Hi, several of our factory customers want to try a robot on work that's laid out for people: sorting parts into bins, feeding a line, moving boxes between shelves. I'd like us to build them a humanoid upper body on wheels, with two arms, five-fingered hands and a head that can look around. We expect to make about 50 a year, mostly for pilot lines, where the customer's own engineers will program it and open it up often. It's a premium product, so spend where it makes the robot work better, but we can't carry tooling that only pays back over thousands.

It has to handle things anywhere from the floor to a shelf at 2 m. Each arm carries 7.5 kg at full stretch, and the fingers alone should pick up parts of half a kilo. Some customers have their own grippers, so the hands must come off at a standard ISO 9409-1-31.5-4-M5 flange. It runs on 48 V, like our chargers, for 5 hours on a charge. Between stations it should do 0.8 m/s and take ramps of 5 degrees. For doors and aisles, keep it within 650 mm wide, 800 mm long and 1.8 m high when it travels, and under 190 kg.

People will be working around it. The emergency stop has to be a controlled one (IEC 60204-1, category 1), and no arm or load may drop when power goes. After a stop, someone must be able to push an arm off a trapped person, and we need to be able to roll the robot away with a flat battery. I don't want cables outside that can snag. Changing the battery or a fuse shouldn't mean taking the robot apart.

The designer's answer:

## What the numbers ask for

The hard cases are 7.5 kg on each arm held straight out, and the same load picked off the floor. The first sizes the joints; both try to tip the robot on its nose. Fifty robots a year rules out injection moulds and castings, but with 15 large joints in each, one repeated joint pattern pays.

| Choice | Taken | Rejected, and why |
|---|---|---|
| Reaching floor and 2 m | Vertical lift of 675 mm plus a waist that bends 90° | Lift alone: at its bottom a hanging palm is still 434 mm up. Going 400 mm lower puts the waist at 305 mm, inside a base 397 mm high |
| Raising the body | Ball screw | Folding leg: 64 kg with a knee 0.4 m off the load line needs 250 N m. The screw needs 64 × 9.81 × 0.01 / 2π = 1.0 N m |
| Joint gears | Strain wave | Planetary: 10 arc minutes of play at one joint is 2 mm at the palm |
| Finger drives | In the palm | Tendons from the forearm: they would have to be parted at the tool flange |

## From floor to shelf

The shoulders stand at 1238 mm and travel from -110 to +565 mm. At the top they are at 1803 mm, so arms raised 17° put the palms at 2 m. At the bottom, with the waist at 90°, arms hanging straight would put the palms' centres 29 mm above the floor and the knuckles into it, so slightly bent arms let the fingers touch it. With the lift below 0 an upright robot must bend its elbows, because at 0 its hanging fingertips clear the deck by only 17 mm.

Two extruded masts carry size 20 rails with four blocks, 200 mm apart in height. A waist moment of 265 N m, plus 55 × 9.81 × 0.232 = 125 N m because the body hangs 232 mm ahead of the screw, loads each block with about 980 N against a rating of 17 kN. The brake sits on the screw itself, 4 N m against 1.0, so a broken belt drops nothing.

The masts stand on an 8 mm steel plate, which alone would let the column nod. Two girders, 12 × 90 mm beside the masts, are about 70 times as stiff in bending as the plate (1.46 million mm⁴ against 20,000).

The waist hangs between two 14 mm yokes, with its gear on one side and a ball bearing on the other. One loaded arm held out sideways gives 7.5 × 9.81 × 0.934 = 69 N m of roll, and its own weight about 28 more, which the two bearings, about 160 mm apart, take as roughly 600 N each. The waist doesn't turn about the vertical; the wheels do that.

## Staying on six wheels

With six rigid wheels, a hollow floor would lift the drive wheels clear. So only the front castors are bolted straight to the base plate, and each side has a rocker with the drive wheel at one end and the rear castor at the other. The pivot lies 180 mm behind the wheel and 99 mm ahead of the castor, so the wheel gets 29 to 41% of the pivot's load without a spring, depending on which way the castor trails. At the foot of a 5° ramp the rocker swings about 3° of its 4°.

Bent to 90° with both arms stretched and fully loaded, the waist would need about 339 N m against its rated 280, and the centre of mass would come within an estimated 65 mm of the front castors. So the front castors must move 60 mm forward (65 + 60 = 125, base 770 mm long), and the waist needs a drive rated for 375 N m, whose fit has to be worked out. Both allow for a tenth more moment than estimated, which is 34 N m and brings the centre of mass 34 / (185 × 9.81) = 19 mm forward. Until then the controller keeps the waist under 265 N m and the centre of mass at least 105 mm behind the castors. That allows full load on level arms up to 35° of bend, and 4 kg an arm at 90°. Lifting from the floor with hanging arms stays inside: even with torso, arms and load all counted at the shoulder line, 55 × 9.81 × 0.423 = 228 N m, and hanging arms keep the centre of mass an estimated 150 mm behind the castors. The 16.5 kg battery sits low at the rear as ballast.

## Holding 7.5 kg at 694 mm

Each arm has seven axes, so the elbow can swing clear of a shelf while the hand stays put. The load acts at the palm.

| Joint | Load alone, N m | Arm's own weight, estimated | Rated | Gear |
|---|---|---|---|---|
| Shoulder | 7.5 × 9.81 × 0.694 = 51 | 28 | 85 | size 25, 120:1 |
| Elbow | × 0.419 = 31 | 8 | 40 | size 20, 100:1 |
| Wrist | × 0.252 = 18.5 | 3 | 22 | size 17, 100:1 |

The elbow and the wrist have almost nothing to spare. At rated torque and full speed the shoulder motor gives 85 × 2.09 = 178 W of its 400. Each arm joint has a brake that holds its peak torque; the neck has none, so the head can nod down when power goes. The gears' average-load limits (97, 44 and 35 N m) need the supplier's confirmation.

The arm's thinnest cheek is the hand bracket's, 6 mm thick and 35 mm wide in all beside its cable slot. The load alone bends it with 10.5 N m, which is 50 MPa, a tenth of 7075's yield strength; fatigue at the sharp inner corner where it meets the sensor's ring has still to be worked out.

## A hand that unbolts

Four M5 screws on the 31.5 mm circle hold the hand. The palm lies in the driver's way, so its covers and the palm itself come off first, with eight small screws and the plugs of two leads, whose housings must come off to pass the adapter's 8 mm bore. Each finger has one lead-screw actuator, and crossed links curl its outer joints; the thumb has four small servos. The thumb's rated 0.5 N m over 106 mm gives 4.7 N at the tip. With rubber pads at a friction of 0.9, that pinches about 0.85 kg. Heavy goods are hooked over the fingers, whose screws lock, or squeezed between the palms: 15 kg needs 82 N, or 57 N m at the shoulder's second axis. That barely holds, and twice the grip would take 114 N m against the rated 85, so the controller must refuse to squeeze boxes over 7.5 kg. Hooked, 7.5 kg puts 18 N on each of four fingers, or about 120 to 185 N on an actuator rated 100, so the supplier must confirm what its locked screw holds, and the printed bones need a strength sum.

## No cable outside

Every large joint is hollow. Power and data climb a drag chain in the column, pass through the waist's hollow axle to a fused power board in the chest, and run from joint to joint down each arm in leads that unplug at both ends.

## Made fifty times a year

| Pieces | Material | Process, and what it asks |
|---|---|---|
| Joint housings, seats, cable tubes | aluminium 7075 | turned in two chuckings, so every fit is round |
| Rotor shafts | 42CrMo4 | turned; journals ground |
| Arm brackets, yokes | 7075 | milled |
| Carriage, waist rings, shoulder blocks | 6061 | milled |
| Masts | 6063 | extruded; only the rail seat and holes are machined |
| Base plate, girders | steel S235 | laser-cut, tapped |
| Front and back torso plates | 6061, 5 mm | laser-cut; dowel holes milled in one clamping |
| Base and column skins | 5052, 2 mm | laser-cut, bent or rolled; the base is welded |
| Body covers, finger bones | PA12 | laser-sintered; split to fit the printer, with 0.5 mm seams on the torso |
| Visor | polycarbonate | vacuum-formed, so it must draw off its tool |

Gears, frameless motors, brakes, bearings, wheel gearmotors, the lift's screw, rails and motor, cameras, computers and battery are bought. Each torso plate has one round hole and one slot per dowel pair, so the spread in hole distance can't stop assembly.

## Building and opening it

Joints are built first. The cable tube is pressed into the gear's output while the flexible cup is still open, so the force bypasses the gear's bearing. Then come base, lift, torso and arms from the shoulder outward; hands, chest and battery go on last.

For service, two screws and two catches free the chest, with fuses and computer behind it. The deck slides forward off the base electronics after two screws, which lie behind the column's rear cover and its six. The battery slides out behind a six-screw hatch.

## Against the brief

| Target | Verdict |
|---|---|
| Floor to 2 m | met |
| 7.5 kg an arm at full stretch | within the ratings by calculation up to 35° of bend, but with almost no margin at elbow and wrist, so to be tested, and not yet shown for the fingers; **missed** beyond, 4 kg at 90° |
| 0.5 kg in the fingers | about 0.85 kg calculated; to be tested |
| Tool flange | screw circle and 20 mm pilot met; there is no locating-pin hole and the rim is 48 mm instead of 40, so a gripper that locates on either needs an adapter: **missed** until the force sensor, which ends in this flange, is ordered with both. The hand comes off there, but only after its palm |
| 48 V | met |
| 5 hours | to be tested: 1920 Wh allows 384 W, and electronics and released brakes can take 280. That leaves 104 W for all motion and nothing for ageing, so the mean draw over a shift must be calculated, and the battery enlarged if it is higher |
| 0.8 m/s | met, 1.0 m/s with lift low and arms close; 0.3 m/s at the load limit |
| 5° ramps | rocker swing met; grip **missed** at the load limit when facing downhill, where the drive wheels carry less than on the level, which is at most 41% of 185 × 9.81 × 0.105 / 0.459 = 415 N, and so at a friction of 0.7 hold under 119 N against the ramp's 158. The controller must refuse ramps in that state; grip with the arms close, also when stopping downhill, is to be worked out and tested |
| 650 × 800 × 1800 mm | met with the lift at 0 and the arms hanging, 581 × 710 × 1600, or 770 long with the castors moved; a box carried in front makes it longer |
| 190 kg | about 170 by estimate; to be weighed |
| People around it | not shown: the lidar reports only to the base computer. Safe speeds and contact forces must be worked out (ISO/TS 15066), and a safety-rated scanner wired to the safety relay |
| Controlled stop, nothing drops | drives ramp down, then torque goes after 1.5 s and brakes close; to be tested. The thumb's turning servo has no brake, so a pinched part may slip: **missed** until it gets a self-locking worm gear like the thumb's others, whose fit has to be worked out |
| Freeing a person, rolling it flat | hold-to-run brake release, levers on the wheel brakes; to be tested. A released axis sinks slowly, perhaps onto the trapped person, and the selector frees both arms together. It must free one arm at a time, with a sign beside it to hold that arm first and to leave lift and waist locked above anyone |
| No outside cables | met on body and arms; the wheel motors' two cables run under the base, between the motors, and the thumb's thin leads show at its hinges: **missed** there until a guard plate covers the first and rubber sleeves the second |
| Battery and fuse access | met for the battery and the fuses in the chest; those in the base need the column's rear cover and the deck off, eight screws in all: **missed** until the deck gets a hatch above the fuse block; **missed** too for the small fuses on the wrist and hand boards, which lie inside the wrist's joints and the palm and must become electronic fuses that reset when the power is switched off and on |
| Programming by customers | open: the computers are in the model, but the software interface has to be specified |
| Premium cost, 50 a year | no injection moulds or castings, but an extrusion die and a forming tool for the visor; not costed |

Other weak spots: the elbow stops at 112°, where the covers meet. The arm's brackets may bend 0.3 to 0.6° under load, so the cameras must correct the hand's position. The hand board overheats if every servo stays at its peak, so full grip must be limited in time. The thumb hubs have 0.1 mm of room between printed faces, and some will need dressing.

None of the changes I call for above is in the model that follows yet. I won't release it before all of them are in, including the longer base, which alters the plates and skins.

design.py (build123d, millimetres) builds the pieces and their assembly, and ends with product, the parts list, where each made piece names the folder of its shop programs. Its other words: bodies: what moves as one, the first standing still; joins: how the copies of a body hold; joints: a tree, each at 0 in the pose drawn; stops: copies that meet at the end of a range; loops: pins that close a linkage; couples: gears, screws, belts and cables; rolls: how it runs on the floor; cables: drawn only; order: each copy with the way it comes from, and how far; show: about six seconds of the product at work; along: threaded on before the wire is fixed; bends: pressed aside as the other moves; yearly: how many are made in a year; spec: the ratings, loads, sizes and flows of such a product; drives: what moves each axis; tools: tool points with their payload. Part 1 of 7:

FILE: design.py
"""Wheeled dual-arm humanoid: six-wheeled base, lift column, pitching waist, two seven-axis arms, two hands of sixteen axes, two-axis neck."""

import math
from collections import defaultdict
from functools import cache
from types import SimpleNamespace

from build123d import *


def polar(radius, angle, centre=(0, 0)):
    return centre[0] + radius * math.cos(math.radians(angle)), centre[1] + radius * math.sin(math.radians(angle))


def ring_of(diameter, count, start=0, centre=(0, 0)):
    return [polar(diameter / 2, start + 360 * k / count, centre) for k in range(count)]


def grid(us, vs):
    return [(u, v) for u in us for v in vs]


def pair(half, middle=0):
    return middle - half, middle + half


def around(centre, points):
    return [(centre[0] + u, centre[1] + v) for u, v in points]


def turn_points(points, angle):
    return [polar(math.hypot(*p), math.degrees(math.atan2(p[1], p[0])) + angle) for p in points]


def both_sides(points):
    return [(side * x, y) for side in (1, -1) for x, y in points]


# ---------------------------------------------------------------- Skeleton
HEIGHT = 1600
WAIST_Y, WAIST_Z = -170, 815
TORSO_Y, SHOULDER_Z, SHOULDER_X = -152, 1238, 240
UPPER_ARM, FOREARM, WRIST_LINK, WRIST_TO_HAND = 275, 167, 79, 63

# ---------------------------------------------------------------- Threads, fits and finishes
PITCH = {2: 0.4, 2.5: 0.45, 3: 0.5, 4: 0.7, 5: 0.8, 6: 1, 8: 1.25, 10: 1.5, 12: 1.75}  # ISO 261
CLEARANCE = {2: 2.4, 2.5: 2.9, 3: 3.4, 4: 4.5, 5: 5.5, 6: 6.6, 8: 9, 10: 11}  # ISO 273
HEAD = {2: 3.8, 2.5: 4.5, 3: 5.5, 4: 7, 5: 8.5, 6: 10, 8: 13, 10: 16}  # ISO 4762
KEY = {2: 1.5, 2.5: 2, 3: 2.5, 4: 3, 5: 4, 6: 5, 8: 6, 10: 8}
CLINCH_HOLE = 5.4  # for M4
LEAD_IN, SLIP, PRESS, BEARING_FIT, BOND, SEAM = 0.5, 0.04, 0.02, 0.01, 0.06, 0.5
TURNED_PRESS, PRINT_GAP = 0.05, 0.2  # interference of a turned face; room on each side of a printed one
DOWEL_FLOAT = 0.5  # each way along a dowel's slot, which is as wide as its fellow's round hole and points at it
# Every screw in metal goes in with medium thread locker
AL6061, AL6063, AL7075, AL5052 = "aluminium 6061-T6", "aluminium 6063-T6", "aluminium 7075-T6", "aluminium 5052-H32"
SILVER, BLACK, RUBBER, PLASTIC = "#cfd0d2 paint", "#1e1e20 paint", "black rubber", "black plastic"
ANODISED, BLACK_ANODISED, HARD_ANODISED, STEEL = "aluminium", "#202022 anodised", "#5a5850 anodised", "steel"
SMOKED = "#0b0b0d clear"
CUT, KEEP = Mode.SUBTRACT, Mode.INTERSECT

# ---------------------------------------------------------------- Joint modules
# Each has its output face at z = 0 and reaches back along -z; its inlet lies toward +x.
# Length, cup and cam are those of the flat cup units of each size (CSD-2UH pattern). They are of the high-torque grade: "rated" lies under its limit of
# average load (35, 44, 97 and 410 N m), and "peak" under its limit for starts and stops (48, 74, 143 and 589 N m).
BOARD, COVER_WALL, COVER_BOSS, WAVE_WASHER, END_WINDING, BRAKE_GAP, BRAKE_POST = 1.2, 1.2, 1.5, 0.7, 2, 0.1, 3
SEAT_SPIGOT, SHIM, TUBE_SEAL_ROOM = 0.8, 0.3, 4
ENCODER_RING, ENCODER_WEB, ENCODER_HUB, ENCODER_CLEAR = 0.7, 0.4, 3, 0.6  # the rings clear the housing and each other by ENCODER_CLEAR
ENCODER_ROOM = 1.3  # both rings lie in one plane, and face read heads 0.9 high on the board's inner side
BOARD_LAND, BOARD_RELIEF = 5, 0.5  # the board lies on a land at each screw, where it has no copper; insulating gap filler between the lands takes its heat to the housing
BRAKE_LEAD, LEAD_ANGLE, SOCKET_ANGLES = 1.2, 240, (0, 120)  # the sockets: supply and bus in, and on to the next joint
SOCKET_RADIUS, SOCKET_WINDOW = {"Wrist driver": 15.5, "Arm driver": 17.5, "Waist driver": 35}, {"Wrist driver": 19, "Arm driver": 23, "Waist driver": 24}


def module(**sizes):
    m = SimpleNamespace(**sizes)
    m.gear = round(2.54 * m.size)
    m.pilot_bore = m.pilot + TURNED_PRESS + SLIP
    m.tail_seat = m.tail_sizes[1] + SLIP
    m.shaft, m.bearing_d, m.bearing_w = m.bearing_sizes
    m.z_ring = -m.screw - 0.5
    m.z_seat = -m.length
    m.z_rim = m.z_seat + SEAT_SPIGOT + 0.5  # the flexspline's open end
    m.z_spline = m.z_rim + m.cup + 0.2
    m.z_seal = m.z_seat + 0.5
    m.z_nose = m.z_seal + m.cam_seal[2]
    m.z_top = m.z_nose + TUBE_SEAL_ROOM
    m.z_clip = m.z_seal - 0.7 - m.clip[1]
    m.z_flange = m.z_seat - m.seat
    m.z_mount = m.z_flange - m.lip
    m.z_front = m.z_clip - SHIM - m.bearing_w
    m.z_brake = m.z_flange - 1
    m.z_disc = m.z_brake - m.brake - BRAKE_GAP
    m.z_plate = m.z_disc - m.disc - BRAKE_GAP
    m.z_stator = m.z_plate - m.plate - 0.5
    m.z_rear = m.z_stator - m.stack + END_WINDING - 0.5 - m.bearing_w
    m.z_well = m.z_rear - WAVE_WASHER - 1
    m.z_stub = m.z_well - ENCODER_CLEAR  # the rotor shaft's rear end
    m.z_encoder = m.z_stub - ENCODER_WEB - ENCODER_CLEAR - ENCODER_RING
    m.z_back = m.z_encoder - ENCODER_ROOM
    m.z_board = m.z_back - BOARD
    m.z_tail = m.z_board - 0.4 - m.tail_sizes[2]
    m.z_tie = m.z_mount + 0.5 + m.tie_screw  # under the heads of the two screws that keep the module together
    m.hub, m.shaft_bore = m.bearing_d + 1, m.tube + 2
    m.z_end = m.z_board - m.room - COVER_WALL
    m.mount_holes = ring_of(m.circle, m.count, 180 / m.count)
    m.tie_holes = ring_of(m.circle, 2)
    m.out_holes = ring_of(m.out_circle, m.out_count, 180 / m.out_count)
    m.dowel_holes = [(-m.out_circle / 2, 0)]
    m.cover_holes, m.cover_post = ring_of(m.cover_circle, 3, 60), HEAD[m.cover_screw] + 2.4
    m.lead_radius = min(m.stator / 2 - 2.4, m.cover_circle / 2 - 1.4)
    m.lead_hole = max(5, math.ceil(m.lead + BRAKE_LEAD))
    m.lead_circle = 2 * m.lead_radius + 4.6 - m.lead_hole
    return m


WRIST = module(name="Wrist", size=17, ratio=100, watts=100, rated=22, peak=30, speed=180, flange=60, circle=54, screw=2.5, count=6, mount_screw=35, tie_screw=25,
               output=42, out_circle=32, out_screw=3, out_count=6, out_depth=7, dowel=3, dowel_length=8, pilot=16, proud=1.5, length=26.5, cup=12.5, cam=5, seat=1.5, lip=3.5,
               body=48, stator=43, rotor=26, stack=13, brake=6, disc=1.5, plate=1, rings=(20, 31), bearing="6801", bearing_sizes=(12, 21, 5), tube=8, bore=6.4,
               tail="MR128", tail_sizes=(8, 12, 2.5), cover_circle=41, cover_screw=2, room=2.5, board="Wrist driver", lead=2.4,
               cam_seal=(15, 21, 3), tube_seal=(9, 13, 3), clip=(22, 1), grams=(95, 110, 105, 16, 28, 62, 24, 34, 8))
ELBOW = module(name="Elbow", size=20, ratio=100, watts=200, rated=40, peak=60, speed=150, flange=70, circle=63, screw=3, count=6, mount_screw=40, tie_screw=30,
               output=52, out_circle=39, out_screw=4, out_count=6, out_depth=9, dowel=4, dowel_length=10, pilot=22, proud=2, length=30, cup=14, cam=5.2, seat=1.5, lip=4.5,
               body=56, stator=50, rotor=31, stack=16, brake=7, disc=2, plate=1.2, rings=(24, 36), bearing="6802", bearing_sizes=(15, 24, 5), tube=10, bore=8.4,
               tail="6700", tail_sizes=(10, 15, 3), cover_circle=48, cover_screw=2, room=3, board="Arm driver", lead=3,
               cam_seal=(18, 24, 3), tube_seal=(11, 17, 4), clip=(25.2, 1.2), grams=(130, 190, 165, 24, 48, 98, 36, 58, 14))
SHOULDER = module(name="Shoulder", size=25, ratio=120, watts=400, rated=85, peak=120, speed=120, flange=85, circle=76, screw=4, count=8, mount_screw=50, tie_screw=35,
                  output=62, out_circle=48, out_screw=5, out_count=8, out_depth=11, dowel=5, dowel_length=12, pilot=26, proud=2, length=37, cup=17, cam=6.4, seat=2, lip=5.5,
                  body=66, stator=60, rotor=37, stack=22, brake=8, disc=2, plate=1.5, rings=(24, 36), bearing="6803", bearing_sizes=(17, 26, 5), tube=12, bore=10.4,
                  tail="6701", tail_sizes=(12, 18, 4), cover_circle=48, cover_screw=2, room=4, board="Arm driver", lead=3.6,
                  cam_seal=(20, 26, 3), tube_seal=(13, 19, 3), clip=(27.2, 1.2), grams=(250, 340, 275, 40, 95, 215, 80, 105, 22))
WAIST = module(name="Waist", size=40, ratio=160, watts=750, rated=280, peak=562, speed=45, flange=142, circle=128, screw=6, count=12, mount_screw=70, tie_screw=55,
               output=108, out_circle=84, out_screw=8, out_count=8, out_depth=18, dowel=8, dowel_length=24, pilot=40, proud=-6, length=52, cup=27, cam=10.3, seat=4, lip=8,
               body=110, stator=100, rotor=64, stack=34, brake=14, disc=3, plate=3, rings=(36, 52), bearing="6805", bearing_sizes=(25, 37, 7), tube=17, bore=14,
               tail="6703", tail_sizes=(17, 23, 4), cover_circle=96, cover_screw=3, room=12.3, board="Waist driver", lead=5.5,
               cam_seal=(28, 37, 4), tube_seal=(18, 26, 4), clip=(39, 1.5), grams=(860, 1400, 1480, 130, 360, 900, 430, 620, 110))
MODULES = (WRIST, ELBOW, SHOULDER, WAIST)
DRIVER_SIZES = {"Wrist driver": (47, 9.4, WRIST), "Arm driver": (55, 13.4, ELBOW), "Waist driver": (106, 19, WAIST)}  # outside, hole

# ---------------------------------------------------------------- Base
BASE_HALF, BASE_END, BASE_BOTTOM, BASE_TOP, BASE_CORNER, SHEET, DECK = 235, 352, 100, 397, 25, 2, 4
GAP_Z, GAP_WALL, GAP_END, FRONT_LEAN, SKIRT_LEAN = (153, 203), (57, -262), -86, 6, 20
WINDOW, WINDOW_Z, VENT_Y, VENT_Z, VENT_HIGH, CHEVRONS = (87, 22), 220, (32, 302), 176, 22, (-44, -5)
VENT_HOLE, VENT_PITCH = 4, 6
LIDAR_Y, LIDAR_HOLES, PEDESTAL = -299, ring_of(36, 3, 90), (96, 62, 3)
PLATE_Z, PLATE_FRONT, SKIRT_SEAM = (128, 136), -324, -280
LUGS, LUG = grid(pair(222), (-190, 170, 312)), (22, 24, 6)
CASTORS, CASTOR_D, CASTOR_WIDE, CASTOR_TRAIL, CASTOR_PLATE, CASTOR_HOLES = grid(pair(165), pair(279)), 100, 34, 25, 4, grid(pair(33), pair(23))
WHEEL_D, WHEEL_WIDE, WHEEL_X, RIM_D = 160, 46, 196, 116
# Each swing arm is a rocker with a drive wheel at one end and a rear castor at the other; the front castors are rigid. The pivots lie so far back that
# locked drive wheels slide before they can rear the robot up, even with the lift raised
SWING_X, SWING_PIVOT, SWING, SWING_CLEAR, GEARHEAD_HOLES = (151, 170), (180, 84), 4, 3, ring_of(70, 4, 45)
GEARMOTOR_SIDE, GEARHEAD_LENGTH, GEARHEAD_NECK, WHEEL_MOTOR_LENGTH = 60, 125, 56, 135  # a two-stage right-angle gearbox, and its motor with brake and encoder
BRAKE_LEVER, BRAKE_LEVER_SWING = 125, 20  # reached from behind, under the base
CASTOR_PAD, CASTOR_PAD_HOLES, SWING_TAIL, SWING_SLOT = (84, 64, 8), grid([0], pair(18)), 26, 196
GIRDER_X, GIRDER_Y, GIRDER_TOP, GIRDER_END = (120, 132), (-172, 300), 226, 30  # two girders take the column's moment to castors and pivots
GIRDER_HOLES = grid([sum(GIRDER_X) / 2], (-160, -110, -55, 48, 85, 122, 228))
PIVOT_BUSH, PIVOT_FLANGE, PIVOT_THREAD = (16, 20, 25), 1.5, 12
PIVOT_BLOCK_X, PIVOT_BLOCK_HOLES, PIVOT_BLOCK_GRIP = (114, SWING_X[0] - PIVOT_FLANGE), grid([sum(GIRDER_X) / 2], pair(17, SWING_PIVOT[0])), 30
PIVOT_DOWELS = grid([141], pair(21, SWING_PIVOT[0]))  # they set the wheel's toe
BATTERY, BATTERY_Y, STRAP_WIDE, STRAP_Y = (236, 190, 188), 250, 56, 200
STRAP_HOLES = grid(pair(16, STRAP_Y), [190])  # in the girders' sides, y and z
DOCK, DOCK_HOLES = (56, 30, 44), grid(pair(36), [0])  # the socket that the battery slides into
BATTERY_DOWELS, PLATE_CABLE_HOLES, TRAY_CABLE_HOLES = grid(pair(70), [-75]), [(0, LIDAR_Y), (0, 50)], grid(pair(30), [36])
HATCH, HATCH_OPENING, HATCH_Z, HATCH_HOLES = (286, 214), (242, 194), 230, grid(pair(133), (-90, 0, 90))  # for the battery
HATCH_PAD, HATCH_PADS = (80, 40, 10), grid(pair(70), [0])
TRAY_Z, TRAY_POSTS, BASE_CAMERA_Y = (231, 235), grid(pair(68), (-168, 10)), -326
DECK_RESTS, DECK_POSTS, DECK_LUGS = grid(pair(145), [35]), grid(pair(165), [180]), grid(pair(120), [BASE_END - SHEET - LUG[1] / 2])
DECK_SLOT, DECK_SLOT_Y = 152, (44, 280)  # under the column
PANEL_HOLE, PANEL_DEVICES = 22.3, {"Isolator": [(-90, 366)], "Start button": [(-30, 366)], "Charge socket": [(60, 366)], "Ultrasound sensor": grid(pair(188), [366])}
# on the tray: what it is sold as, grams, case, ears, fins, places
TRAY_UNITS = {"Base computer": ("navigation computer with wireless LAN and 5G modem, 24 V 35 W", 1100, (150, 116, 50), grid(pair(81), pair(45))[::3], 13, [(-112, -238)]),
              "Servo drive": ("servo drive 48 V 20 A, 60 A peak, with safe torque off; its 24 V logic input feeds two brake outputs of 1 A, a brake release input and two switch inputs", 380, (96, 60, 32), grid(pair(54), [0]), 9, [(-136, -26), (0, -26), (136, -26)]),
              "Converter 24 V": ("DC converter 48 to 24 V 300 W", 380, (72, 70, 32), grid([0], pair(41)), 7, [(-168, -115)]),
              "Converter 12 V": ("DC converter 24 to 12 V 30 W", 130, (34, 70, 22), grid([0], pair(41)), 3, [(-111, -115)]),
              "Release supply": ("DC converter 36 to 60 V in, 48 V 150 W out, limited to 3.2 A, with enable input and output diode", 240, (50, 70, 28), grid([0], pair(41)), 5, [(-64, -115)]),
              "Safety relay": ("two-channel safety relay with radio stop input, release and selector inputs, and outputs delayed by 1.5 s, 24 V 3 W", 210, (36, 70, 70), grid([0], pair(41)), 0, [(46, -115)]),
              "Contactor": ("DC contactor 48 V 100 A, coil 24 V 3 W", 190, (42, 46, 56), grid([0], pair(29)), 0, [(112, -115), (168, -115)]),
              "Fuse block": ("fuse block 58 V 200 A with M8 inlet and return bar, four MIDI fuses: 70 A and three of 30 A", 380, (120, 80, 38), grid(pair(52), pair(46)), 0, [(95, -238)]),
              "Precharge relay": ("DC relay 60 V 10 A, coil 24 V 1 W", 35, (30, 30, 26), grid(pair(19), [0]), 0, [(2, -172)]),
              "Precharge resistor": ("resistor 6.8 ohm 50 W, aluminium housed", 40, (48, 22, 16), grid(pair(30), [0]), 0, [(128, -172)]),
              "Inertial unit": ("inertial measuring unit, CAN, 12 V", 30, (28, 28, 14), grid([0], pair(20)), 0, [(-20, -115)]),
              "Brake resistor": ("brake resistor 5 ohm 100 W", 160, (30, 90, 20), grid([0], pair(51)), 0, [(184, -240)])}

# ---------------------------------------------------------------- Column and lift
COLUMN_FRONT, COLUMN_FACE, COLUMN_HALF, COLUMN_CHAMFER, COLUMN_SEAM, COLUMN_BACK, CAP_HIGH = -18, 142, 183, 28, 149, 296, 10
FOOT_TOP, FOOT_KNEE, FOOT_TOE, FOOT_ANGLE, FOOT_RADIUS = 530, 493, 412, 33, 110
SLOT_X, SLOT_WIDE, SLOT_Z, LIFT_RANGE = 117, 22, (598, 1488), (-110, 565)  # the cheeks stop a finger short of the slots' ends
MAST_X, MAST, MAST_FRONT, MAST_TOP, MAST_WALL, MAST_FACE = 80, (70, 100), 49, 1545, 4, 12
MAST_PORTS = grid(pair(23), (12, 88))
MAST_HOLES = [(side * MAST_X + x, MAST_FRONT + y) for side in (-1, 1) for x, y in MAST_PORTS]
MAST_DOWELS, RAIL_SHOULDER = grid(pair(MAST_X), [MAST_FRONT + 6]), (4, 3)
RAIL_Z, RAIL_HOLES, RUNNER_Z, RUNNER_HOLES = (540, 1540), [(0, z) for z in range(560, 1521, 60)], 100, grid(pair(16), pair(18))  # size 20 profile rail, ISO 12090
CARRIAGE_Y, CARRIAGE_HALF_HIGH, YOKE_HOLES, YOKE_DOWELS = (1, 19), 140, grid([10], (-100, -62, -30, 30, 62, 100)), grid([10], pair(46))
SCREW_Y, SCREW_LEAD, NUT_BLOCK_Z, NUT_HOLES, NUT_BLOCK_HOLES = 62, 10, (-15, 25), [polar(23.5, a) for a in (45, 135, 225, 315)], grid(pair(20), (-5, 15))
DRIVE_PLATE_Z, DRIVE_PLATE_HOLES, SUPPORT_HOLES = (524, 540), grid((86, 112), [532]), ring_of(50, 4, 45)
DRIVE_PLATE_DOWELS, SUPPORT_BOSS, LOCK_NUT = grid((54, 144), [532]), 14, 8  # the dowels carry the lift's thrust, on both sides of the screw
SCREW_BRAKE, SCREW_BRAKE_HOLES = (83, 64, 26), ring_of(73, 3, 90)  # flange, case and height
AERIAL, AERIAL_Y = (150, 40, 6), 255  # under the plastic cap
LIFT_MOTOR_Y, LIFT_MOTOR_HOLES, PULLEY_Z, PULLEY_TEETH, BELT_PITCH = 188, ring_of(90, 4, 45), (500, 520), (24, 48), 5
BELT_TAKE_UP, MOTOR_KEY, SCREW_KEY = (-4, 2), (19, 6, 3.5), (12, 4, 2.5)  # shaft, key and keyway's depth, DIN 6885
TOP_PLATE, BUFFERS, BUFFER_HIGH, CAP_POSTS = 12, grid(pair(30), [10]), 25, grid(pair(34), (24, 116))
BAR, BAR_Z, BAR_COVER_X, BAR_SPACER_X = (15, 25), (420, 980, 1500), 169, 130
COLUMN_BUTTONS = {"Stop button": (0, 1200), "Release button": (-70, 1200), "Release selector": (-70, 1260)}
SWITCH_X, SWITCH_Z, SWITCH_HIGH = 107.5, (575, 1510), 16  # each sees a runner block 10 before the buffers
CHAIN_X, CHAIN_Y, CHAIN_Z, CHAIN_D = -141, (29, 129), (896, 1090), 16
CHAIN_WIDE, CHAIN_INSIDE, CHAIN_LENGTH, CHAIN_SCREWS = 34, (28, 10), 540, (-31, -21)  # a flat chain; each anchor's screws lie ahead of it
CHAIN_LANES = {"supply": 9.5, "return": 1, "network": -6, "24 V": -11}  # the trunk's cables lie side by side in it

# ---------------------------------------------------------------- Arm
# A knuckle is a barrel about x that runs out downward into a round tube; its bracket carries the next module.
# The tube lies behind the barrel by offset.
SHELL = 2.2
SHOULDER_KNUCKLE = SimpleNamespace(radius=50, half=57.5, edge=7, tube=87, blend=86, length=122.5, band=24, notch=31.5, band_radius=50, cap=81, motor=SHOULDER, next=ELBOW,
                                   face=36.5, cheek=18, cheek_radius=32, leg=24, knee=46, bend=40, heel=58, well=58, spine=8, socket=16, way=7, next_face=138, offset=0)
ELBOW_KNUCKLE = SimpleNamespace(radius=50, half=50, edge=7, tube=77, blend=84, length=105.5, band=16, notch=38, band_radius=47, cap=72, motor=ELBOW, next=WRIST,
                                face=32, cheek=14, cheek_radius=27, leg=20, knee=39, bend=40, heel=56, well=48, spine=8, socket=12, way=6, next_face=116, offset=9)
CAP_THICK, CAP_SUNK, CAP_TAB, BARB, SHELL_BOSS = 1.5, 1, 7, 0.6, 7
KNUCKLE_SEAM = 1.2  # between shells and ring: more than the bracket bends under the rated load
A1_FACE, ADAPTER, ADAPTER_D, ADAPTER_CIRCLE = 170, 8.5, 90, 74
SHOULDER_DISC, SHOULDER_DISC_THICK = 100, 8
SHOULDER_GROOVE, ROOT_RADIUS = 5.2, 4.2  # round roots between ring and flange
ADAPTER_HOLES = [polar(ADAPTER_CIRCLE / 2, side + turn) for side in (0, 180) for turn in (-25, 0, 25)]
ARM_TUBE_TOP, ARM_TUBE_END, ARM_TUBE_BORE, ARM_TUBE_WALL = 123.5, 223, 68, 7
ELBOW_PLUG, ELBOW_PLUG_THICK, ELBOW_RING, ELBOW_NECK = 83, 7, 42, 24
ELBOW_PLUG_HOLES = [polar(37.5, side + turn) for side in (0, 180) for turn in (-48, -16, 16, 48)]
GUARD_SCREW_ANGLES, GUARD_RIBS = (-90, 180), 3
WRIST_FACE, WRIST_HALF, WRIST_CHEEK = 28.5, 28, 9.5
PITCH_BARREL, ROLL_BARREL, PITCH_DISC, PITCH_HALF, WRIST_SHELL, WRIST_LIP = 72, 66, 76, 40.5, 1.6, 11
WRIST_CHEEK_R, WRIST_NECK, WRIST_WAY = 25, 23, 7.5
TWIST_FACE, TWIST_DISC, TWIST_DISC_THICK, WRIST_SHELL_TOP = FOREARM - ELBOW_KNUCKLE.next_face, 73, 8, 60.5
HAND_RING, HAND_RING_TOP, HAND_RING_END, HAND_RING_WALL, HAND_CHEEK, HAND_NECK, CHEEK_CAP = 80, 34, 56, 6, 6, 20, 1
SENSOR_D, SENSOR_BOSS, SENSOR_HOLES = 58, 48, ring_of(46, 4, 45)
FLANGE_HOLES, FLANGE_PILOT = ring_of(31.5, 4, 45), 20  # ISO 9409-1-31.5-4-M5
WRIST_CAP, WRIST_CAP_GRIP, WRIST_CAP_HOLES = 12, 4, ring_of(57, 2)
ARM_RANGES = {"shoulder pitch": (-45, 170), "shoulder roll": (-10, 150), "upper arm twist": (-160, 160), "elbow": (-90, 112),
              "forearm twist": (-160, 160), "wrist pitch": (-60, 60), "wrist roll": (-60, 60)}

# ---------------------------------------------------------------- Waist, about its axis
DRUM_R, DRUM_HALF, DRUM_NECK, DRUM_TOP, DRUM_BLEND, WAIST_WALL = 81, 80, (-73, 74), 94, 40, 2.5
CHEEK_X, CHEEK_BACK, CHEEK_CHAMFER = (81, 128), 148, 10
YOKE_X, YOKE_R = (110, 124), 70
WAIST_RING_R, WAIST_RING_THICK, WAIST_LEG_TOP = 70, 18, 172
WAIST_RING_X, IDLE_RING_X, AXLE_FLOAT = YOKE_X[0] + WAIST.z_mount, -69, 1  # the rings' outer faces; the idle bearing floats on its axle
RING_MIDDLES = (WAIST_RING_X - WAIST_RING_THICK / 2, IDLE_RING_X + WAIST_RING_THICK / 2)
AXLE_D, AXLE_BORE, AXLE_FLANGE, AXLE_SUNK, AXLE_HOLES, AXLE_BEARING = 50, 38, 88, 7, ring_of(72, 6, 30), (50, 72, 12)
BRIDGE_HOLES, CHEEK_SCREW_Y, DRUM_SCREW_Z = grid([118], pair(45)), (20, 110), 60

# ---------------------------------------------------------------- Torso, about the middle of the shoulder line
TORSO_WALL, TORSO_BACK, TORSO_BOTTOM, APRON_BOTTOM, APRON_HALF, SHOULDER_HOLE = 2.8, 108, -326, -347, 90, 108
# height, half width of the flat chest, its y, half width of the torso
TORSO_ROWS = ((-350, 84, -115, 139), (-188, 102, -127, 160), (-22, 121, -137, 182), (120, 134, -143, 186))
FLANK = ((124, -356), (147, -186, 400), (154, -140, 45), (200, -75))  # the hollow of each flank, x and z
FLANK_PANEL = ((-84, -340), (-90, -190, 200), (-80, -140, 30), (-52, -122, 20), (70, -122, 20), (98, -150, 20), (98, -340))  # y and z
FLANK_RIB, FLANK_HOLES = ((65, -135), (170, -135), (170, -310), (118, -310), (80, -218), (65, -218)), [(72, -205), (76, -145)]
ROOF_Y = (-152, -137, -103, -58, 0, 57, 100, 124)
ROOF_ROWS = ((0, -52, -22, 38, 93, 110, 107, 64, 0), (55, -52, -22, 35, 87, 105, 102, 59, -2), (110, -52, -22, 28, 70, 88, 83, 47, -8),
             (150, -54, -28, 20, 57, 74, 68, 35, -14), (200, -56, -34, 13, 44, 57, 51, 22, -22))  # x, then the height at each ROOF_Y
CHEST_SLOT, CHEST_SLOT_Z, CHEST_CAMERA_Y = (104, 31), -42, -120
SIDE_FRONT_SEAM = ((-60, -142), (-98, -92, 60), (-111, 10, 200), (-111, 130))  # y and z; the chest ends at the width of the printer
SIDE_BACK_SEAM, SIDE_RIB, SIDE_HOLES = ((150, -135), (168, -20, 200), (168, 130)), ((93, 200), (-56, 30)), grid([100], (-46, 20))
FRAME_HALF, FRAME_PLATE, FRAME_TOP, BLOCK_THICK = 48, 5, 48, 16
BLOCK_X = A1_FACE + SHOULDER.z_mount
BLOCK_HOLES, LEG_SCREW_Z = grid(pair(BLOCK_X - BLOCK_THICK / 2), (-38, -18, 18, 38)), (-304, -288, -272)
LEG_DOWEL_Z, LEG_DOWEL_DEEP = (-318, -258), 11  # dowels in both plates hold the waist's two bearings in line
BLOCK_DOWELS, BLOCK_SCREW = grid(pair(BLOCK_X - BLOCK_THICK / 2), pair(28)), 12  # dowels in both plates carry the arm's moment
NECK_PLATE, NECK_PLATE_HOLES, NECK_WELL_HOLES = 8, grid(pair(50), pair(FRAME_HALF + FRAME_PLATE / 2)), ring_of(84, 4)
# The chest comes off first, from the front, with the torso upright: two screws behind the apron, then two catches. Fuses, plugs and computer lie behind it.
CHEST_POSTS, CHEST_PEG, CHEST_PEG_ROOT, BACK_POSTS = grid(pair(82), [-70]), 8, 6, grid(pair(96), [-66]) + grid(pair(62), [-232])
CHEST_BRACKET_Z, CHEST_BRACKET_HALF, CHEST_BRACKET_HOLES, CHEST_SCREWS = (-324, -303), 20, grid(pair(12), [-310]), grid(pair(12), [-106])
COMPUTER_AT, HUB_AT, FAN_AT, SPEAKER_AT = (0, -125), (14, -248), grid(pair(42), [-10]), (0, -112)
DATA_WINDOW, LEAD_WINDOW = (pair(24), (-66, -44)), (pair(32, HUB_AT[0]), (-197, -181))  # in the frame's plates
CAMERA, CAMERA_HOLES = (90, 25, 25), grid(pair(22.5), [12.5])
COLLAR_D, COLLAR_TOP, COLLAR_WAIST, COLLAR_FLARE = 104, 166, 128, 3

# ---------------------------------------------------------------- Neck and head, about the nodding axis
NOD_Y, NOD_Z, HEAD_WALL = -8, 162, 2.4  # from the middle of the shoulder line
SERVO_D, SERVO_LENGTH, SERVO_BACK_HOLES, SERVO_OUT_HOLES, NECK_SHEET = 58, 42, ring_of(48, 4, 45), ring_of(26, 4, 45), 3
# step, height, half width, front, widest line, back, fullness in front, fullness behind
HEAD_ROWS = ((0, -34, 42, -81, -38, 30, 2.8, 2), (1, 0, 61, -90, -16, 62, 2.6, 2.3), (2, 33, 72, -96, -7, 83, 2.8, 2.6), (3, 65, 78, -99, -2, 96, 4.2, 2.8),
             (4, 97, 80, -99, 0, 101, 4.6, 2.8), (5, 127, 77, -93, 0, 97, 4.2, 2.7), (6, 154, 65, -75, 2, 82, 3.2, 2.4), (7, 172, 40, -44, 4, 55, 2.4, 2.1), (8, 177, 5, -1, 5, 12, 2, 2))
JAW = ((-110, -25), (-62, -25, 10), (-27, -2, 12), (48, 4, 15), (72, 24), (120, 24), (120, -60), (-110, -60))  # the head's lower edge, y and z
# The rim's outer edge: round the face in x and z, then over the temples in y and z.
RIM = ((35.5, -27, 4), (51, 31, 40), (73, 60, 22), (74, 114)), ((-82, 84), (-63, 123, 30), (-34, 145, 60), (60, 146))
RIM_BACK, FACE_BACK, RIM_PROUD = 57, -60, 2
VISOR_LEAN, VISOR_WALL, VISOR_SPAN = 47, 1.5, (50, 170)  # the visor is formed and trimmed along a line that rises forward at this angle from the vertical
VISOR_TRIM = ((0, -68, 160), (26, -65, 6), (43, -36, 40), (66.5, -11, 22), (69, 45, 300), (63, 145, 24), (25, 160, 60))  # its edge, seen along that line
RIM_DEPTH, RIM_LEDGE, VISOR_GLUE, LIGHT_INSET, LIGHT_THICK = 4.4, 5, 0.45, (2, 4.5), 1  # the visor is bonded to the ledge, and LED strips lie behind it
LIGHT_ZONES = {"Chin light": (pair(80), (-120, -64), (-30, 36)), "Temple light": ((0, 80), (-120, 30), (58, 170))}  # x, y and z
CHEEK_POSTS, CROWN_POSTS = both_sides([(56, 47)]), both_sides([(44, 150)])  # the face is screwed on from behind
TEMPLE = ((-36, 5, 4), (-43, 66, 60), (-22, 122, 14), (58, 128, 20), (84, 66, 40), (50, 9, 10))  # the raised plate round each ear, y and z
EAR_PLATE = (((-24, 8, 8), (-24, 126, 12), (66, 128, 16), (82, 58, 30), (54, 8, 10)), ((-16, 16, 8), (-14, 114, 12), (64, 120, 16), (76, 56, 30), (52, 14, 10)))  # at its root and its face
EAR_AT, EAR_X, EAR_STEPS = (28, 60), 77, ((80, 2), (62, 4), (40, 6))
HEAD_SHELF, HEAD_BEAM_HOLES, CARRIER_HOLES = 83, grid((-20, 8), [12]), grid((-20, 8), [-20])
FACE_CAMERA_Y, FACE_CAMERA_Z, BROW_CAMERA_Z, BROW_CAMERA_HOLES = -80, 86, 138, grid(pair(11), [0])
HEAD_HUB, HEAD_HUB_Y, MICROPHONE = (44, 20, 10), -38, (6, 2.7)

# ---------------------------------------------------------------- Hand, from the wrist's flange; the back of the left hand looks toward +x
HAND_NECK_D, HAND_NECK_LENGTH, FLUTE_TOP, TONGUE_END = 43, 26, 8, 46
NECK_STUD, NECK_STUD_AT = (5, 20), (13.5, -16)  # it stands out on the side of the hand's back: diameter and length; x of its root, and z
PALM_PLATE_X, TONGUE_HOLES = (-9, -5), grid(pair(8.5), (-32, -41))
# height, half thickness, front, back, fullness
PALM_ROWS = ((-146, 20, -47, 47, 6), (-110, 23, -48, 51, 6), (-80, 25, -52, 52, 4.5), (-50, 25, -45, 50, 4), (-33, 24, -40, 45, 3.5), (-26, 22.5, -30, 34, 3))
PALM_WALL, POST_FLOOR, PALM_SCREWS, BACK_SCREWS = 1.8, 4.5, [(30, -42), (-10, -116)], [(-8, -56), (20, -36)]
KNUCKLE_X, KNUCKLES = -1, ((-31, -132, -2), (-9.5, -140, -0.5), (12, -136, 1), (33.5, -117, 2.5))  # y, z and spread of each finger
PALM_PAD, PALM_PAD_AT, PALM_PAD_LEAN = (52, 23, 2), (-23.2, -4, -110.5), 4.5  # grey like the palm, below its crease
PALM_SEAM, PALM_SLOT = (0.8, 0.5), ((-10, -4), -106, 3.5)  # width and depth of a seam; the slot under the thumb: its ends in x, its z and its height
KNUCKLE_COVER, PALM_CREASE = ((-38, -120), (-32, -106, 20), (20, -102, 40), (56, -96)), ((-50, -99), (-20, -96, 50), (32, -70))  # seams on back and palm, y and z
PHALANGES, FINGER_WIDE, FINGER_THICK, FINGER_POSE = (38, 31, 31), 17, 16, 7
TONGUE, FORK_GAP, LINK_SLOT, LINK_THICK, LINK_EYE, FINGER_PIN = 9.6, 10, 2.4, 2, 1.2, 2
ANCHOR_PIN, ANCHOR_HOLE = 2.5, 2.45  # it spans the fork with a link pulling at its middle, so it is thicker, and hardened
PAD, PAD_SEAT, TIP_PAD = (11, 10, 2), 7, (6.4, 18.5, 5)  # the tip's pad: how far out and down it lies, and its lean
CRANK, DRIVE_CRANK, FINGER_STROKE, PIVOT_PLAY, PIN_HOLE = 5.5, 9, 11.5, 0.06, 1.95
ACTUATOR_X, ACTUATOR_Z, ACTUATOR_SIDE, FINGER_BASE_TOP, FINGER_BASE_HOLES = 8, (20, 58), 12, 61, [(0, 18), (0, 36)]
THUMB_BALL, THUMB_BALL_AT, THUMB_ROOT = 40, (-5, -36, -48), (-14, -3)
THUMB_LENGTHS, THUMB_ANGLES, THUMB_RANGES = (33, 41, 32), (43, 38, 25), ((-47, 5), (-10, 60), (-13, 67))
THUMB_SWEEP = ((8, -1), (8, -19), (12, -19), (30, -38), (60, -38), (60, -1))  # the room that the thumb turns through, radius and z
THUMB_MOTOR, THUMB_MOTOR_REACH, THUMB_KEY, THUMB_MOUNT_Z = 10, 20, (4, 17), (-79, -68.5)
THUMB_POST, THUMB_POST_BORE, THUMB_POST_PLAY = 15, 12.4, 0.08  # the ball turns on it, so the turner's shaft carries torque alone
THUMB_MOUNT_HOLES, HAND_BOARD, HAND_BOARD_AT, HAND_BOARD_HOLES = grid((-9, 0), [sum(THUMB_MOUNT_Z) / 2]), (30, 60, 1.2), (24, -77), grid([0], pair(26.5))
HAND_BOARD_LIFT = 6

# ---------------------------------------------------------------- Wiring
# On the power board: the studs of supply and return; six outlets, each with its fuse and its bus socket; the sockets of 24 V and of the computer
POWER_STUDS, LOGIC_SOCKETS, OUTLET_Y, OUTLET_PITCH, BUS_SOCKET_Y = grid((22, -4), [-14]), grid((-42, -20), [-38]), 28, 7.2, 40
OUTLET_REACH = -92  # where the leads turn, in front of their plugs
OUTLETS = {"right shoulder": (-45, 10, 1), "right arm": (-27, 15, 1), "waist": (-9, 25, 2), "neck": (9, 3, 2), "left arm": (27, 15, 3), "left shoulder": (45, 10, 3)}  # x, amperes, bus
WAIST_CORE, NECK_CORE, HAND_LEAD = 3.2, 1.5, 1  # over the PTFE of 4, 0.75 and 0.25 mm2
# An arm's lead has a core for each of its plugs' eight contacts: three for supply, three for return, and the bus's twisted pair
ARM_CORE, WRIST_CORE, CONTACTS = 1.3, 0.9, 8  # over the PTFE of AWG 20 and AWG 24
SOCKET_PITCH, SOCKET_MOUTH = {"Wrist driver": 1.5, "Arm driver": 2, "Hand board": 1.5}, 3  # Pico-Lock: the 2 takes AWG 20 to 26, the 1.5 AWG 24 to 28
HAND_HOLE, HAND_HOLE_AT = 16, (9, -59)
(HAND_SENSOR_SOCKET, HAND_BUS_SOCKET), HAND_THUMB_SOCKET, HAND_FINGER_SOCKETS = grid([10.5], pair(18)), (7, 0), grid([-10], (-18.75, -6.25, 6.25, 18.75))  # on the hand board, whose x runs forward


# ================================================================ Features
# A feature runs along "X", "Y" or "Z". Its points are the other two coordinates, in the order x, y, z.
def point(axis, across, along):
    u, v = across
    return {"X": (along, u, v), "Y": (u, along, v), "Z": (u, v, along)}[axis]


def way_of(way):
    return Vector(point(way[1], (0, 0), int(way[0] + "1"))) if isinstance(way, str) else Vector(way).normalized()


def spot(way, across, along):
    """A place whose z points along way, such as "-Y"."""
    return Location(Plane(point(way[1], across, along), z_dir=way_of(way)))


def mirrored(half):
    """A whole outline from its half on the positive side."""
    return [*half, *((-p[0], *p[1:]) for p in reversed(half) if p[0])]


def rectangle(us, vs, radius=0):
    return [(us[0], vs[0], radius), (us[1], vs[0], radius), (us[1], vs[1], radius), (us[0], vs[1], radius)]


def outline(axis, corners, along):
    """A closed wire through corners (u, v) or (u, v, radius)."""
    spots = [Vector(point(axis, c[:2], along)) for c in corners]
    edges, ends = [], []
    for k, (corner, here) in enumerate(zip(corners, spots)):
        back, on = (spots[k - 1] - here).normalized(), (spots[(k + 1) % len(spots)] - here).normalized()
        radius, half = corner[2] if len(corner) > 2 else 0, math.radians(back.get_angle(on)) / 2
        ends.append([here + way * (radius / math.tan(half)) for way in (back, on)])
        if radius:
            edges.append(Edge.make_three_point_arc(ends[k][0], here + (back + on).normalized() * (radius / math.sin(half) - radius), ends[k][1]))
    edges += [Edge.make_line(ends[k - 1][1], ends[k][0]) for k in range(len(ends)) if (ends[k - 1][1] - ends[k][0]).length > 1e-6]
    return Wire(edges)


def prism(axis, corners, span, mode=Mode.ADD):
    extrude(Face(outline(axis, corners, span[0])), span[1] - span[0], dir=way_of("+" + axis), mode=mode)


def block(xs, ys, zs, mode=Mode.ADD):
    prism("Z", rectangle(xs, ys), zs, mode)


def rod(axis, diameter, span, points=((0, 0),), mode=Mode.ADD):
    with Locations(*(spot("+" + axis, p, sum(span) / 2) for p in points)):
        Cylinder(diameter / 2, abs(span[1] - span[0]), mode=mode)


def holes(axis, diameter, span, points=((0, 0),)):
    rod(axis, diameter, span, points, CUT)


def slot(axis, width, first, second, span, mode=CUT):
    """A round-ended slot between two centres."""
    angle, r = math.degrees(math.atan2(second[1] - first[1], second[0] - first[0])), width / 2
    corners = [(*polar(r * math.sqrt(2), angle + turn, centre), r) for centre, turn in ((first, 135), (first, 225), (second, -45), (second, 45))]
    prism(axis, corners, span, mode)


def dowel_seats(axis, diameter, span, points):
    """For dowels in pairs: a round hole for the first of each, and a slot for the second."""
    holes(axis, diameter, span, points[::2])
    for (u, v), second in zip(points[::2], points[1::2]):
        angle = math.degrees(math.atan2(second[1] - v, second[0] - u))
        slot(axis, diameter, *(polar(end, angle, second) for end in pair(DOWEL_FLOAT)), span)


def lathe_face(profile):
    """The half section of corners (diameter, z) or (diameter, z, chamfer)."""
    spots, corners = [Vector(p[0] / 2, p[1]) for p in profile], []
    for k, p in enumerate(profile):
        sides = (spots[k - 1], spots[(k + 1) % len(spots)]) if len(p) > 2 else ()
        corners += [tuple(spots[k] + (side - spots[k]).normalized() * p[2])[:2] for side in sides] or [tuple(spots[k])[:2]]
    return Face(outline("Y", corners, 0))


def turned(profile, places=(Location(),), mode=Mode.ADD):
    shape = Solid.revolve(lathe_face(profile), 360, Axis.Z)
    with Locations(*places):
        add(shape, mode=mode)


def sleeve(outside, inside, span):
    turned([(inside, span[0]), (outside, span[0]), (outside, span[1]), (inside, span[1])])

def stepped(way, steps, face, points):
    """Holes into the face that looks along way; steps are (diameter, depth)."""
    turned([(0, -steps[0][1]), *((d, -depth) for d, depth in steps), (0, -steps[-1][1])], [spot(way, p, face) for p in points], CUT)


def tapped(way, size, face, depth, points):
    core, deeper = size - PITCH[size], depth + 2 * PITCH[size]
    stepped(way, [(size, 0), (size, depth), (core, depth), (core, deeper)], face, points)


def countersunk(way, size, face, depth, points):
    """For ISO 10642."""
    top, d = 2.24 * size, CLEARANCE[size]
    stepped(way, [(top, 0), (d, (top - d) / 2), (d, depth)], face, points)


def counterbored(way, size, face, depth, points, sunk=None):
    """For ISO 4762."""
    wide, sunk = HEAD[size] + 1, sunk or size + 0.5
    stepped(way, [(wide, 0), (wide, sunk), (CLEARANCE[size], sunk), (CLEARANCE[size], depth)], face, points)


def seat(way, diameter, face, depth, points=((0, 0),)):
    """A fitting bore with its lead-in."""
    stepped(way, [(diameter + 2 * LEAD_IN, 0), (diameter, LEAD_IN), (diameter, depth)], face, points)


def threads(way, size, face, depth, points):
    """The tapped holes of a bought unit."""
    end = face - int(way[0] + "1") * depth
    return [{"male": False, "d": size, "pitch": PITCH[size], "from": point(way[1], p, face), "to": point(way[1], p, end)} for p in points]


def bent(line, thick, radius):
    """The section of a sheet that lies to the left of line; radius is inside each bend, unless a corner gives its own."""
    spots = [Vector(*p[:2]) for p in line]
    ways = [(b - a).normalized() for a, b in zip(spots, spots[1:])]
    near, far = [], []
    for k, here in enumerate(spots):
        before, after = ways[max(k - 1, 0)], ways[min(k, len(ways) - 1)]
        left, inner = before.cross(after).Z > 0, line[k][2] if len(line[k]) > 2 else radius
        radii = ((inner + thick, inner) if left else (inner, inner + thick)) if 0 < k < len(ways) else (0, 0)
        beside = here + Vector(-before.Y - after.Y, before.X + after.X) * (thick / (1 + before.dot(after)))
        near.append((here.X, here.Y, radii[0]))
        far.append((beside.X, beside.Y, radii[1]))
    return near + far[::-1]


def other_hand(part):
    with BuildPart() as turned_over:
        add(mirror(part, Plane.YZ, mode=Mode.PRIVATE))
    return turned_over.part


def frame(origin, z, x):
    return Location(Plane(origin, x_dir=way_of(x), z_dir=way_of(z)))


def smooth(share):
    share = min(max(share, 0), 1)
    return share * share * (3 - 2 * share)


def between(rows, at):
    """The row at the height at, on smooth curves through rows (height, size, size, ...) that never overshoot."""
    k = max(min(sum(row[0] <= at for row in rows) - 1, len(rows) - 2), 0)
    step = rows[k + 1][0] - rows[k][0]
    t = (at - rows[k][0]) / step

    def slope(j, i):
        rates = [(rows[n + 1][i] - rows[n][i]) / (rows[n + 1][0] - rows[n][0]) for n in (max(j - 1, 0), min(j, len(rows) - 2))]
        return 2 * rates[0] * rates[1] / sum(rates) if rates[0] * rates[1] > 0 else 0

    return [rows[k][i] + (rows[k + 1][i] - rows[k][i]) * t * t * (3 - 2 * t) + step * t * (1 - t) * ((1 - t) * slope(k, i) - t * slope(k + 1, i)) for i in range(1, len(rows[0]))]


def steps_of(first, last, count):
    return [first + (last - first) * k / (count - 1) for k in range(count)]


def oval(z, half, front, middle, back, full_front, full_back, shift=0):
    """A level section, 2 x half wide at y = middle; full is 2 for an ellipse and 6 for nearly a square."""
    edges = []
    for reach, full in ((front - middle, full_front), (back - middle, full_back)):
        turns = [(math.cos(t), math.sin(t)) for t in steps_of(0, math.pi, 15)]
        scales = [(abs(c) ** full + abs(s) ** full) ** (-1 / full) for c, s in turns]
        spots = [Vector(shift + half * c * k, middle + reach * s * k, z) for (c, s), k in zip(turns, scales)]
        ends = [Vector(0, way * reach * math.pi / 14, 0) for way in (1, -1)]
        edges.append(Edge.make_spline(spots, ends, parameters=list(range(15)), scale=False))
    return Wire(edges)


# ================================================================ The list of pieces
PIECES, SHAPES = {}, {}


def made(name, material, finish, **words):
    def listed(make):
        PIECES[name], SHAPES[name] = {"folder": make.__name__[5:], "material": material, "finish": finish, **words}, cache(make)
        return make
    return listed


def bought(name, sold_as, finish=None, grams=None, **words):
    def listed(make):
        PIECES[name], SHAPES[name] = {"bought": sold_as, **{k: v for k, v in dict(finish=finish, grams=grams, **words).items() if v}}, cache(make)
        return make
    return listed


def make_screw(kind, size, length):
    head, key = HEAD.get(size, 1.9 * size), KEY.get(size, 0.8 * size)
    top = {"ISO4762": [(head, 0), (head, size, 0.1 * size), (0, size)],
           "ISO7380": [(1.9 * size, 0), (1.9 * size, 0.1 * size), (1.5 * size, 0.38 * size), (0.9 * size, 0.55 * size), (0, 0.55 * size)],
           "TAPPING": [(1.9 * size, 0), (1.9 * size, 0.45 * size), (1.25 * size, 0.83 * size), (0, 0.83 * size)],
           "ISO10642": [(2.24 * size, 0), (0, 0)], "ISO4026": [(0, 0)]}[kind]
    tip = [(0.2 * size, -length), (size, 0.8 * size - length)] if kind == "TAPPING" else [(size, -length, 0.12 * size)]
    with BuildPart() as screw:
        turned([(0, -length), *tip, (size, -0.62 * size if kind == "ISO10642" else 0), *top])
        prism("Z", ring_of((key if kind == "ISO4762" else 0.55 * size) * 1.15, 6), (top[-1][1], top[-1][1] - 0.45 * size), CUT)
    return screw.part


def make_dowel(diameter, length):
    with BuildPart() as pin:
        turned([(0, 0), (diameter, 0, 0.1 * diameter), (diameter, length, 0.1 * diameter), (0, length)])
    return pin.part


def screw(kind, size, length):
    text = f"{size:g}x{length:g}" if kind == "TAPPING" else f"M{size:g}x{length:g}"
    name = {"ISO4762": "Cap screw", "ISO7380": "Button screw", "ISO10642": "Countersunk screw", "TAPPING": "Tapping screw", "ISO4026": "Set screw"}[kind] + " " + text
    bought(name, f"{kind} {text}")(lambda: make_screw(kind, size, length))
    return name


def dowel(diameter, length):
    name = f"Pin {diameter:g}x{length:g}"
    bought(name, f"ISO2338 {diameter:g}x{length:g}")(lambda: make_dowel(diameter, length))
    return name


def parallel_key(size, length):
    """Lies along z from 0, with its floor at x = 0."""
    name = f"Key {size}x{size}x{length}"

    @bought(name, f"parallel key DIN 6885 B {size} x {size} x {length}", STEEL, material="steel")
    def make_key():
        with BuildPart() as key:
            block((0, size), pair(size / 2), (0, length))
        return key.part
    return name


def make_bearing_ring(bore, outside, width, inner):
    # The balls and shields are drawn as part of the outer ring
    split, groove = bore + 0.32 * (outside - bore), 0.08 * (outside - bore)
    race = lambda d: [(d, width / 2 - groove), (d - 2 * groove, width / 2), (d, width / 2 + groove)]
    with BuildPart() as ring:
        if inner:
            turned([(bore, 0), (split, 0), *race(split), (split, width), (bore, width)])
        else:
            turned([(split + 0.08, 0.3), (outside + bore - split, 0.3), (outside + bore - split, 0), (outside, 0, 0.3), (outside, width, 0.3),
                    (outside + bore - split, width), (outside + bore - split, width - 0.3), (split + 0.08, width - 0.3), *race(split + 0.08)[::-1]])
    return ring.part


def bearing(number, sizes, grams=None):
    """The names of the outer and the inner ring; grams for a size that isn't stocked."""
    sold_as = f"ball bearing {number}, {sizes[0]} x {sizes[1]} x {sizes[2]}" if grams else f"BEARING {number}"
    bought(f"Bearing {number} outer ring", sold_as, STEEL, grams and 0.7 * grams)(lambda: make_bearing_ring(*sizes, False))
    bought(f"Bearing {number} inner ring", sold_as, STEEL, grams and 0.3 * grams)(lambda: make_bearing_ring(*sizes, True))
    return f"Bearing {number} outer ring", f"Bearing {number} inner ring"


def make_cased_unit(size, ears, hole, fins=0):
    """A bought unit in a plain case on a 3 mm mounting flange, standing on z = 0."""
    wide, deep, high = size
    with BuildPart() as unit:
        prism("Z", rectangle(pair(wide / 2), pair(deep / 2), 3), (0, high))
        prism("Z", rectangle(pair(max(wide / 2, max(x for x, y in ears) + 6)), pair(max(deep / 2, max(y for x, y in ears) + 6)), 3), (0, 3))
        holes("Z", CLEARANCE[hole], (0, 3), ears)
        for k in range(fins):
            block(pair(1.5, (k - (fins - 1) / 2) * wide / (fins + 1)), pair(deep / 2), (high - 8, high), CUT)
    return unit.part


def cased_unit(name, sold_as, finish, grams, size, ears, hole=4, fins=0):
    bought(name, sold_as, finish, grams)(lambda: make_cased_unit(size, ears, hole, fins))


def grommet(hole, thick):
    """Lines a hole in a plate that lies above z = 0."""
    name, lip = f"Grommet {hole}x{thick}", max(1, hole // 12)

    @bought(name, f"grommet for a hole of {hole} in a plate of {thick}", RUBBER, material="rubber EPDM")
    def make_grommet():
        with BuildPart() as ring:
            turned([(hole - 2 * lip, -lip), (hole + 3 * lip, -lip, 0.6 * lip), (hole + 3 * lip, 0), (hole, 0), (hole, thick),
                    (hole + 3 * lip, thick), (hole + 3 * lip, thick + lip, 0.6 * lip), (hole - 2 * lip, thick + lip)])
        return ring.part
    return name


def spacer(size, length):
    """A hexagon spacer with a stud below z = 0 and a tapped hole on top."""
    name, stud = f"Spacer M{size}x{length}", {3: 3, 5: 8, 6: 8}[size]

    @bought(name, f"hexagon spacer M{size} x {length}, male and female", "zinc steel", material="steel",
            threads=[*threads("+Z", size, length, min(2 * size, length - 1), [(0, 0)]), {"male": True, "d": size, "pitch": PITCH[size], "from": (0, 0, 0), "to": (0, 0, -stud)}])
    def make_spacer():
        with BuildPart() as post:
            prism("Z", ring_of({3: 5, 5: 8, 6: 10}[size] / math.cos(math.pi / 6), 6), (0, length))
            rod("Z", size, (-stud, 0))
            holes("Z", size, (length - min(2 * size, length - 1), length))
        return post.part
    return name


# ================================================================ Joint modules
def module_housing(m):
    """The rear bearing reaches into the stator's end winding; the encoder rings lie in the well at the back."""
    body, stator_end, well = m.body - (SLIP if m.body < 100 else 4 * SLIP), m.z_stator - m.stack, m.rings[1] + 1
    back = m.z_back + BOARD_RELIEF
    with BuildPart() as lands:
        sleeve(m.cover_circle + BOARD_LAND, m.cover_circle - BOARD_LAND, (m.z_back, back))
        rod("Z", m.cover_post, (m.z_back, back), m.cover_holes, KEEP)
    with BuildPart() as housing:
        turned([(m.stator, m.z_flange, LEAD_IN), (m.flange, m.z_flange, 0.3), (m.flange, m.z_mount, 0.3), (body, m.z_mount), (body, back, LEAD_IN),
                (well, back, 0.2), (well, m.z_well), (m.bearing_d - 3, m.z_well), (m.bearing_d - 3, m.z_rear - WAVE_WASHER), (m.bearing_d, m.z_rear - WAVE_WASHER),
                (m.bearing_d, stator_end - 0.5, 0.3), (m.stator - 3, stator_end - 0.5), (m.stator - 3, stator_end), (m.stator, stator_end)])
        add(lands.solids())
        holes("Z", CLEARANCE[m.screw], (m.z_flange, m.z_mount), m.mount_holes)
        holes("Z", m.screw, (m.z_flange, m.z_mount), m.tie_holes)
        tapped("-Z", m.cover_screw, m.z_back, 2 * m.cover_screw + 0.6, m.cover_holes)
        holes("Z", m.lead_hole, (m.z_back, stator_end), [polar(m.lead_circle / 2, LEAD_ANGLE)])  # motor and brake leads
    return housing.part


def module_seat(m):
    """One bore takes, from the gear's side, the locating bearing against its shoulder, shim, retaining ring and seal; its nose reaches into the wave generator."""
    hub, spigot, pilot, back = m.bearing_d + 3, m.stator - SLIP, m.gear + 5 - SLIP, m.z_front - 1.2
    with BuildPart() as middle:
        turned([(m.bearing_d, m.z_nose, 0.3), (hub, m.z_nose, 0.3), (hub, m.z_seat + SEAT_SPIGOT), (pilot, m.z_seat + SEAT_SPIGOT, 0.3), (pilot, m.z_seat), (m.flange, m.z_seat, 0.3),
                (m.flange, m.z_flange, 0.3), (spigot, m.z_flange), (spigot, m.z_brake, 0.3), (hub, m.z_brake), (hub, back, 0.3), (m.bearing_d - 3, back),
                (m.bearing_d - 3, m.z_front), (m.bearing_d, m.z_front)])
        holes("Z", m.clip[0], (m.z_clip, m.z_clip + m.clip[1] + 0.1))  # groove to DIN 472
        holes("Z", CLEARANCE[m.screw], (m.z_seat, m.z_flange), m.mount_holes + m.tie_holes)
    return middle.part
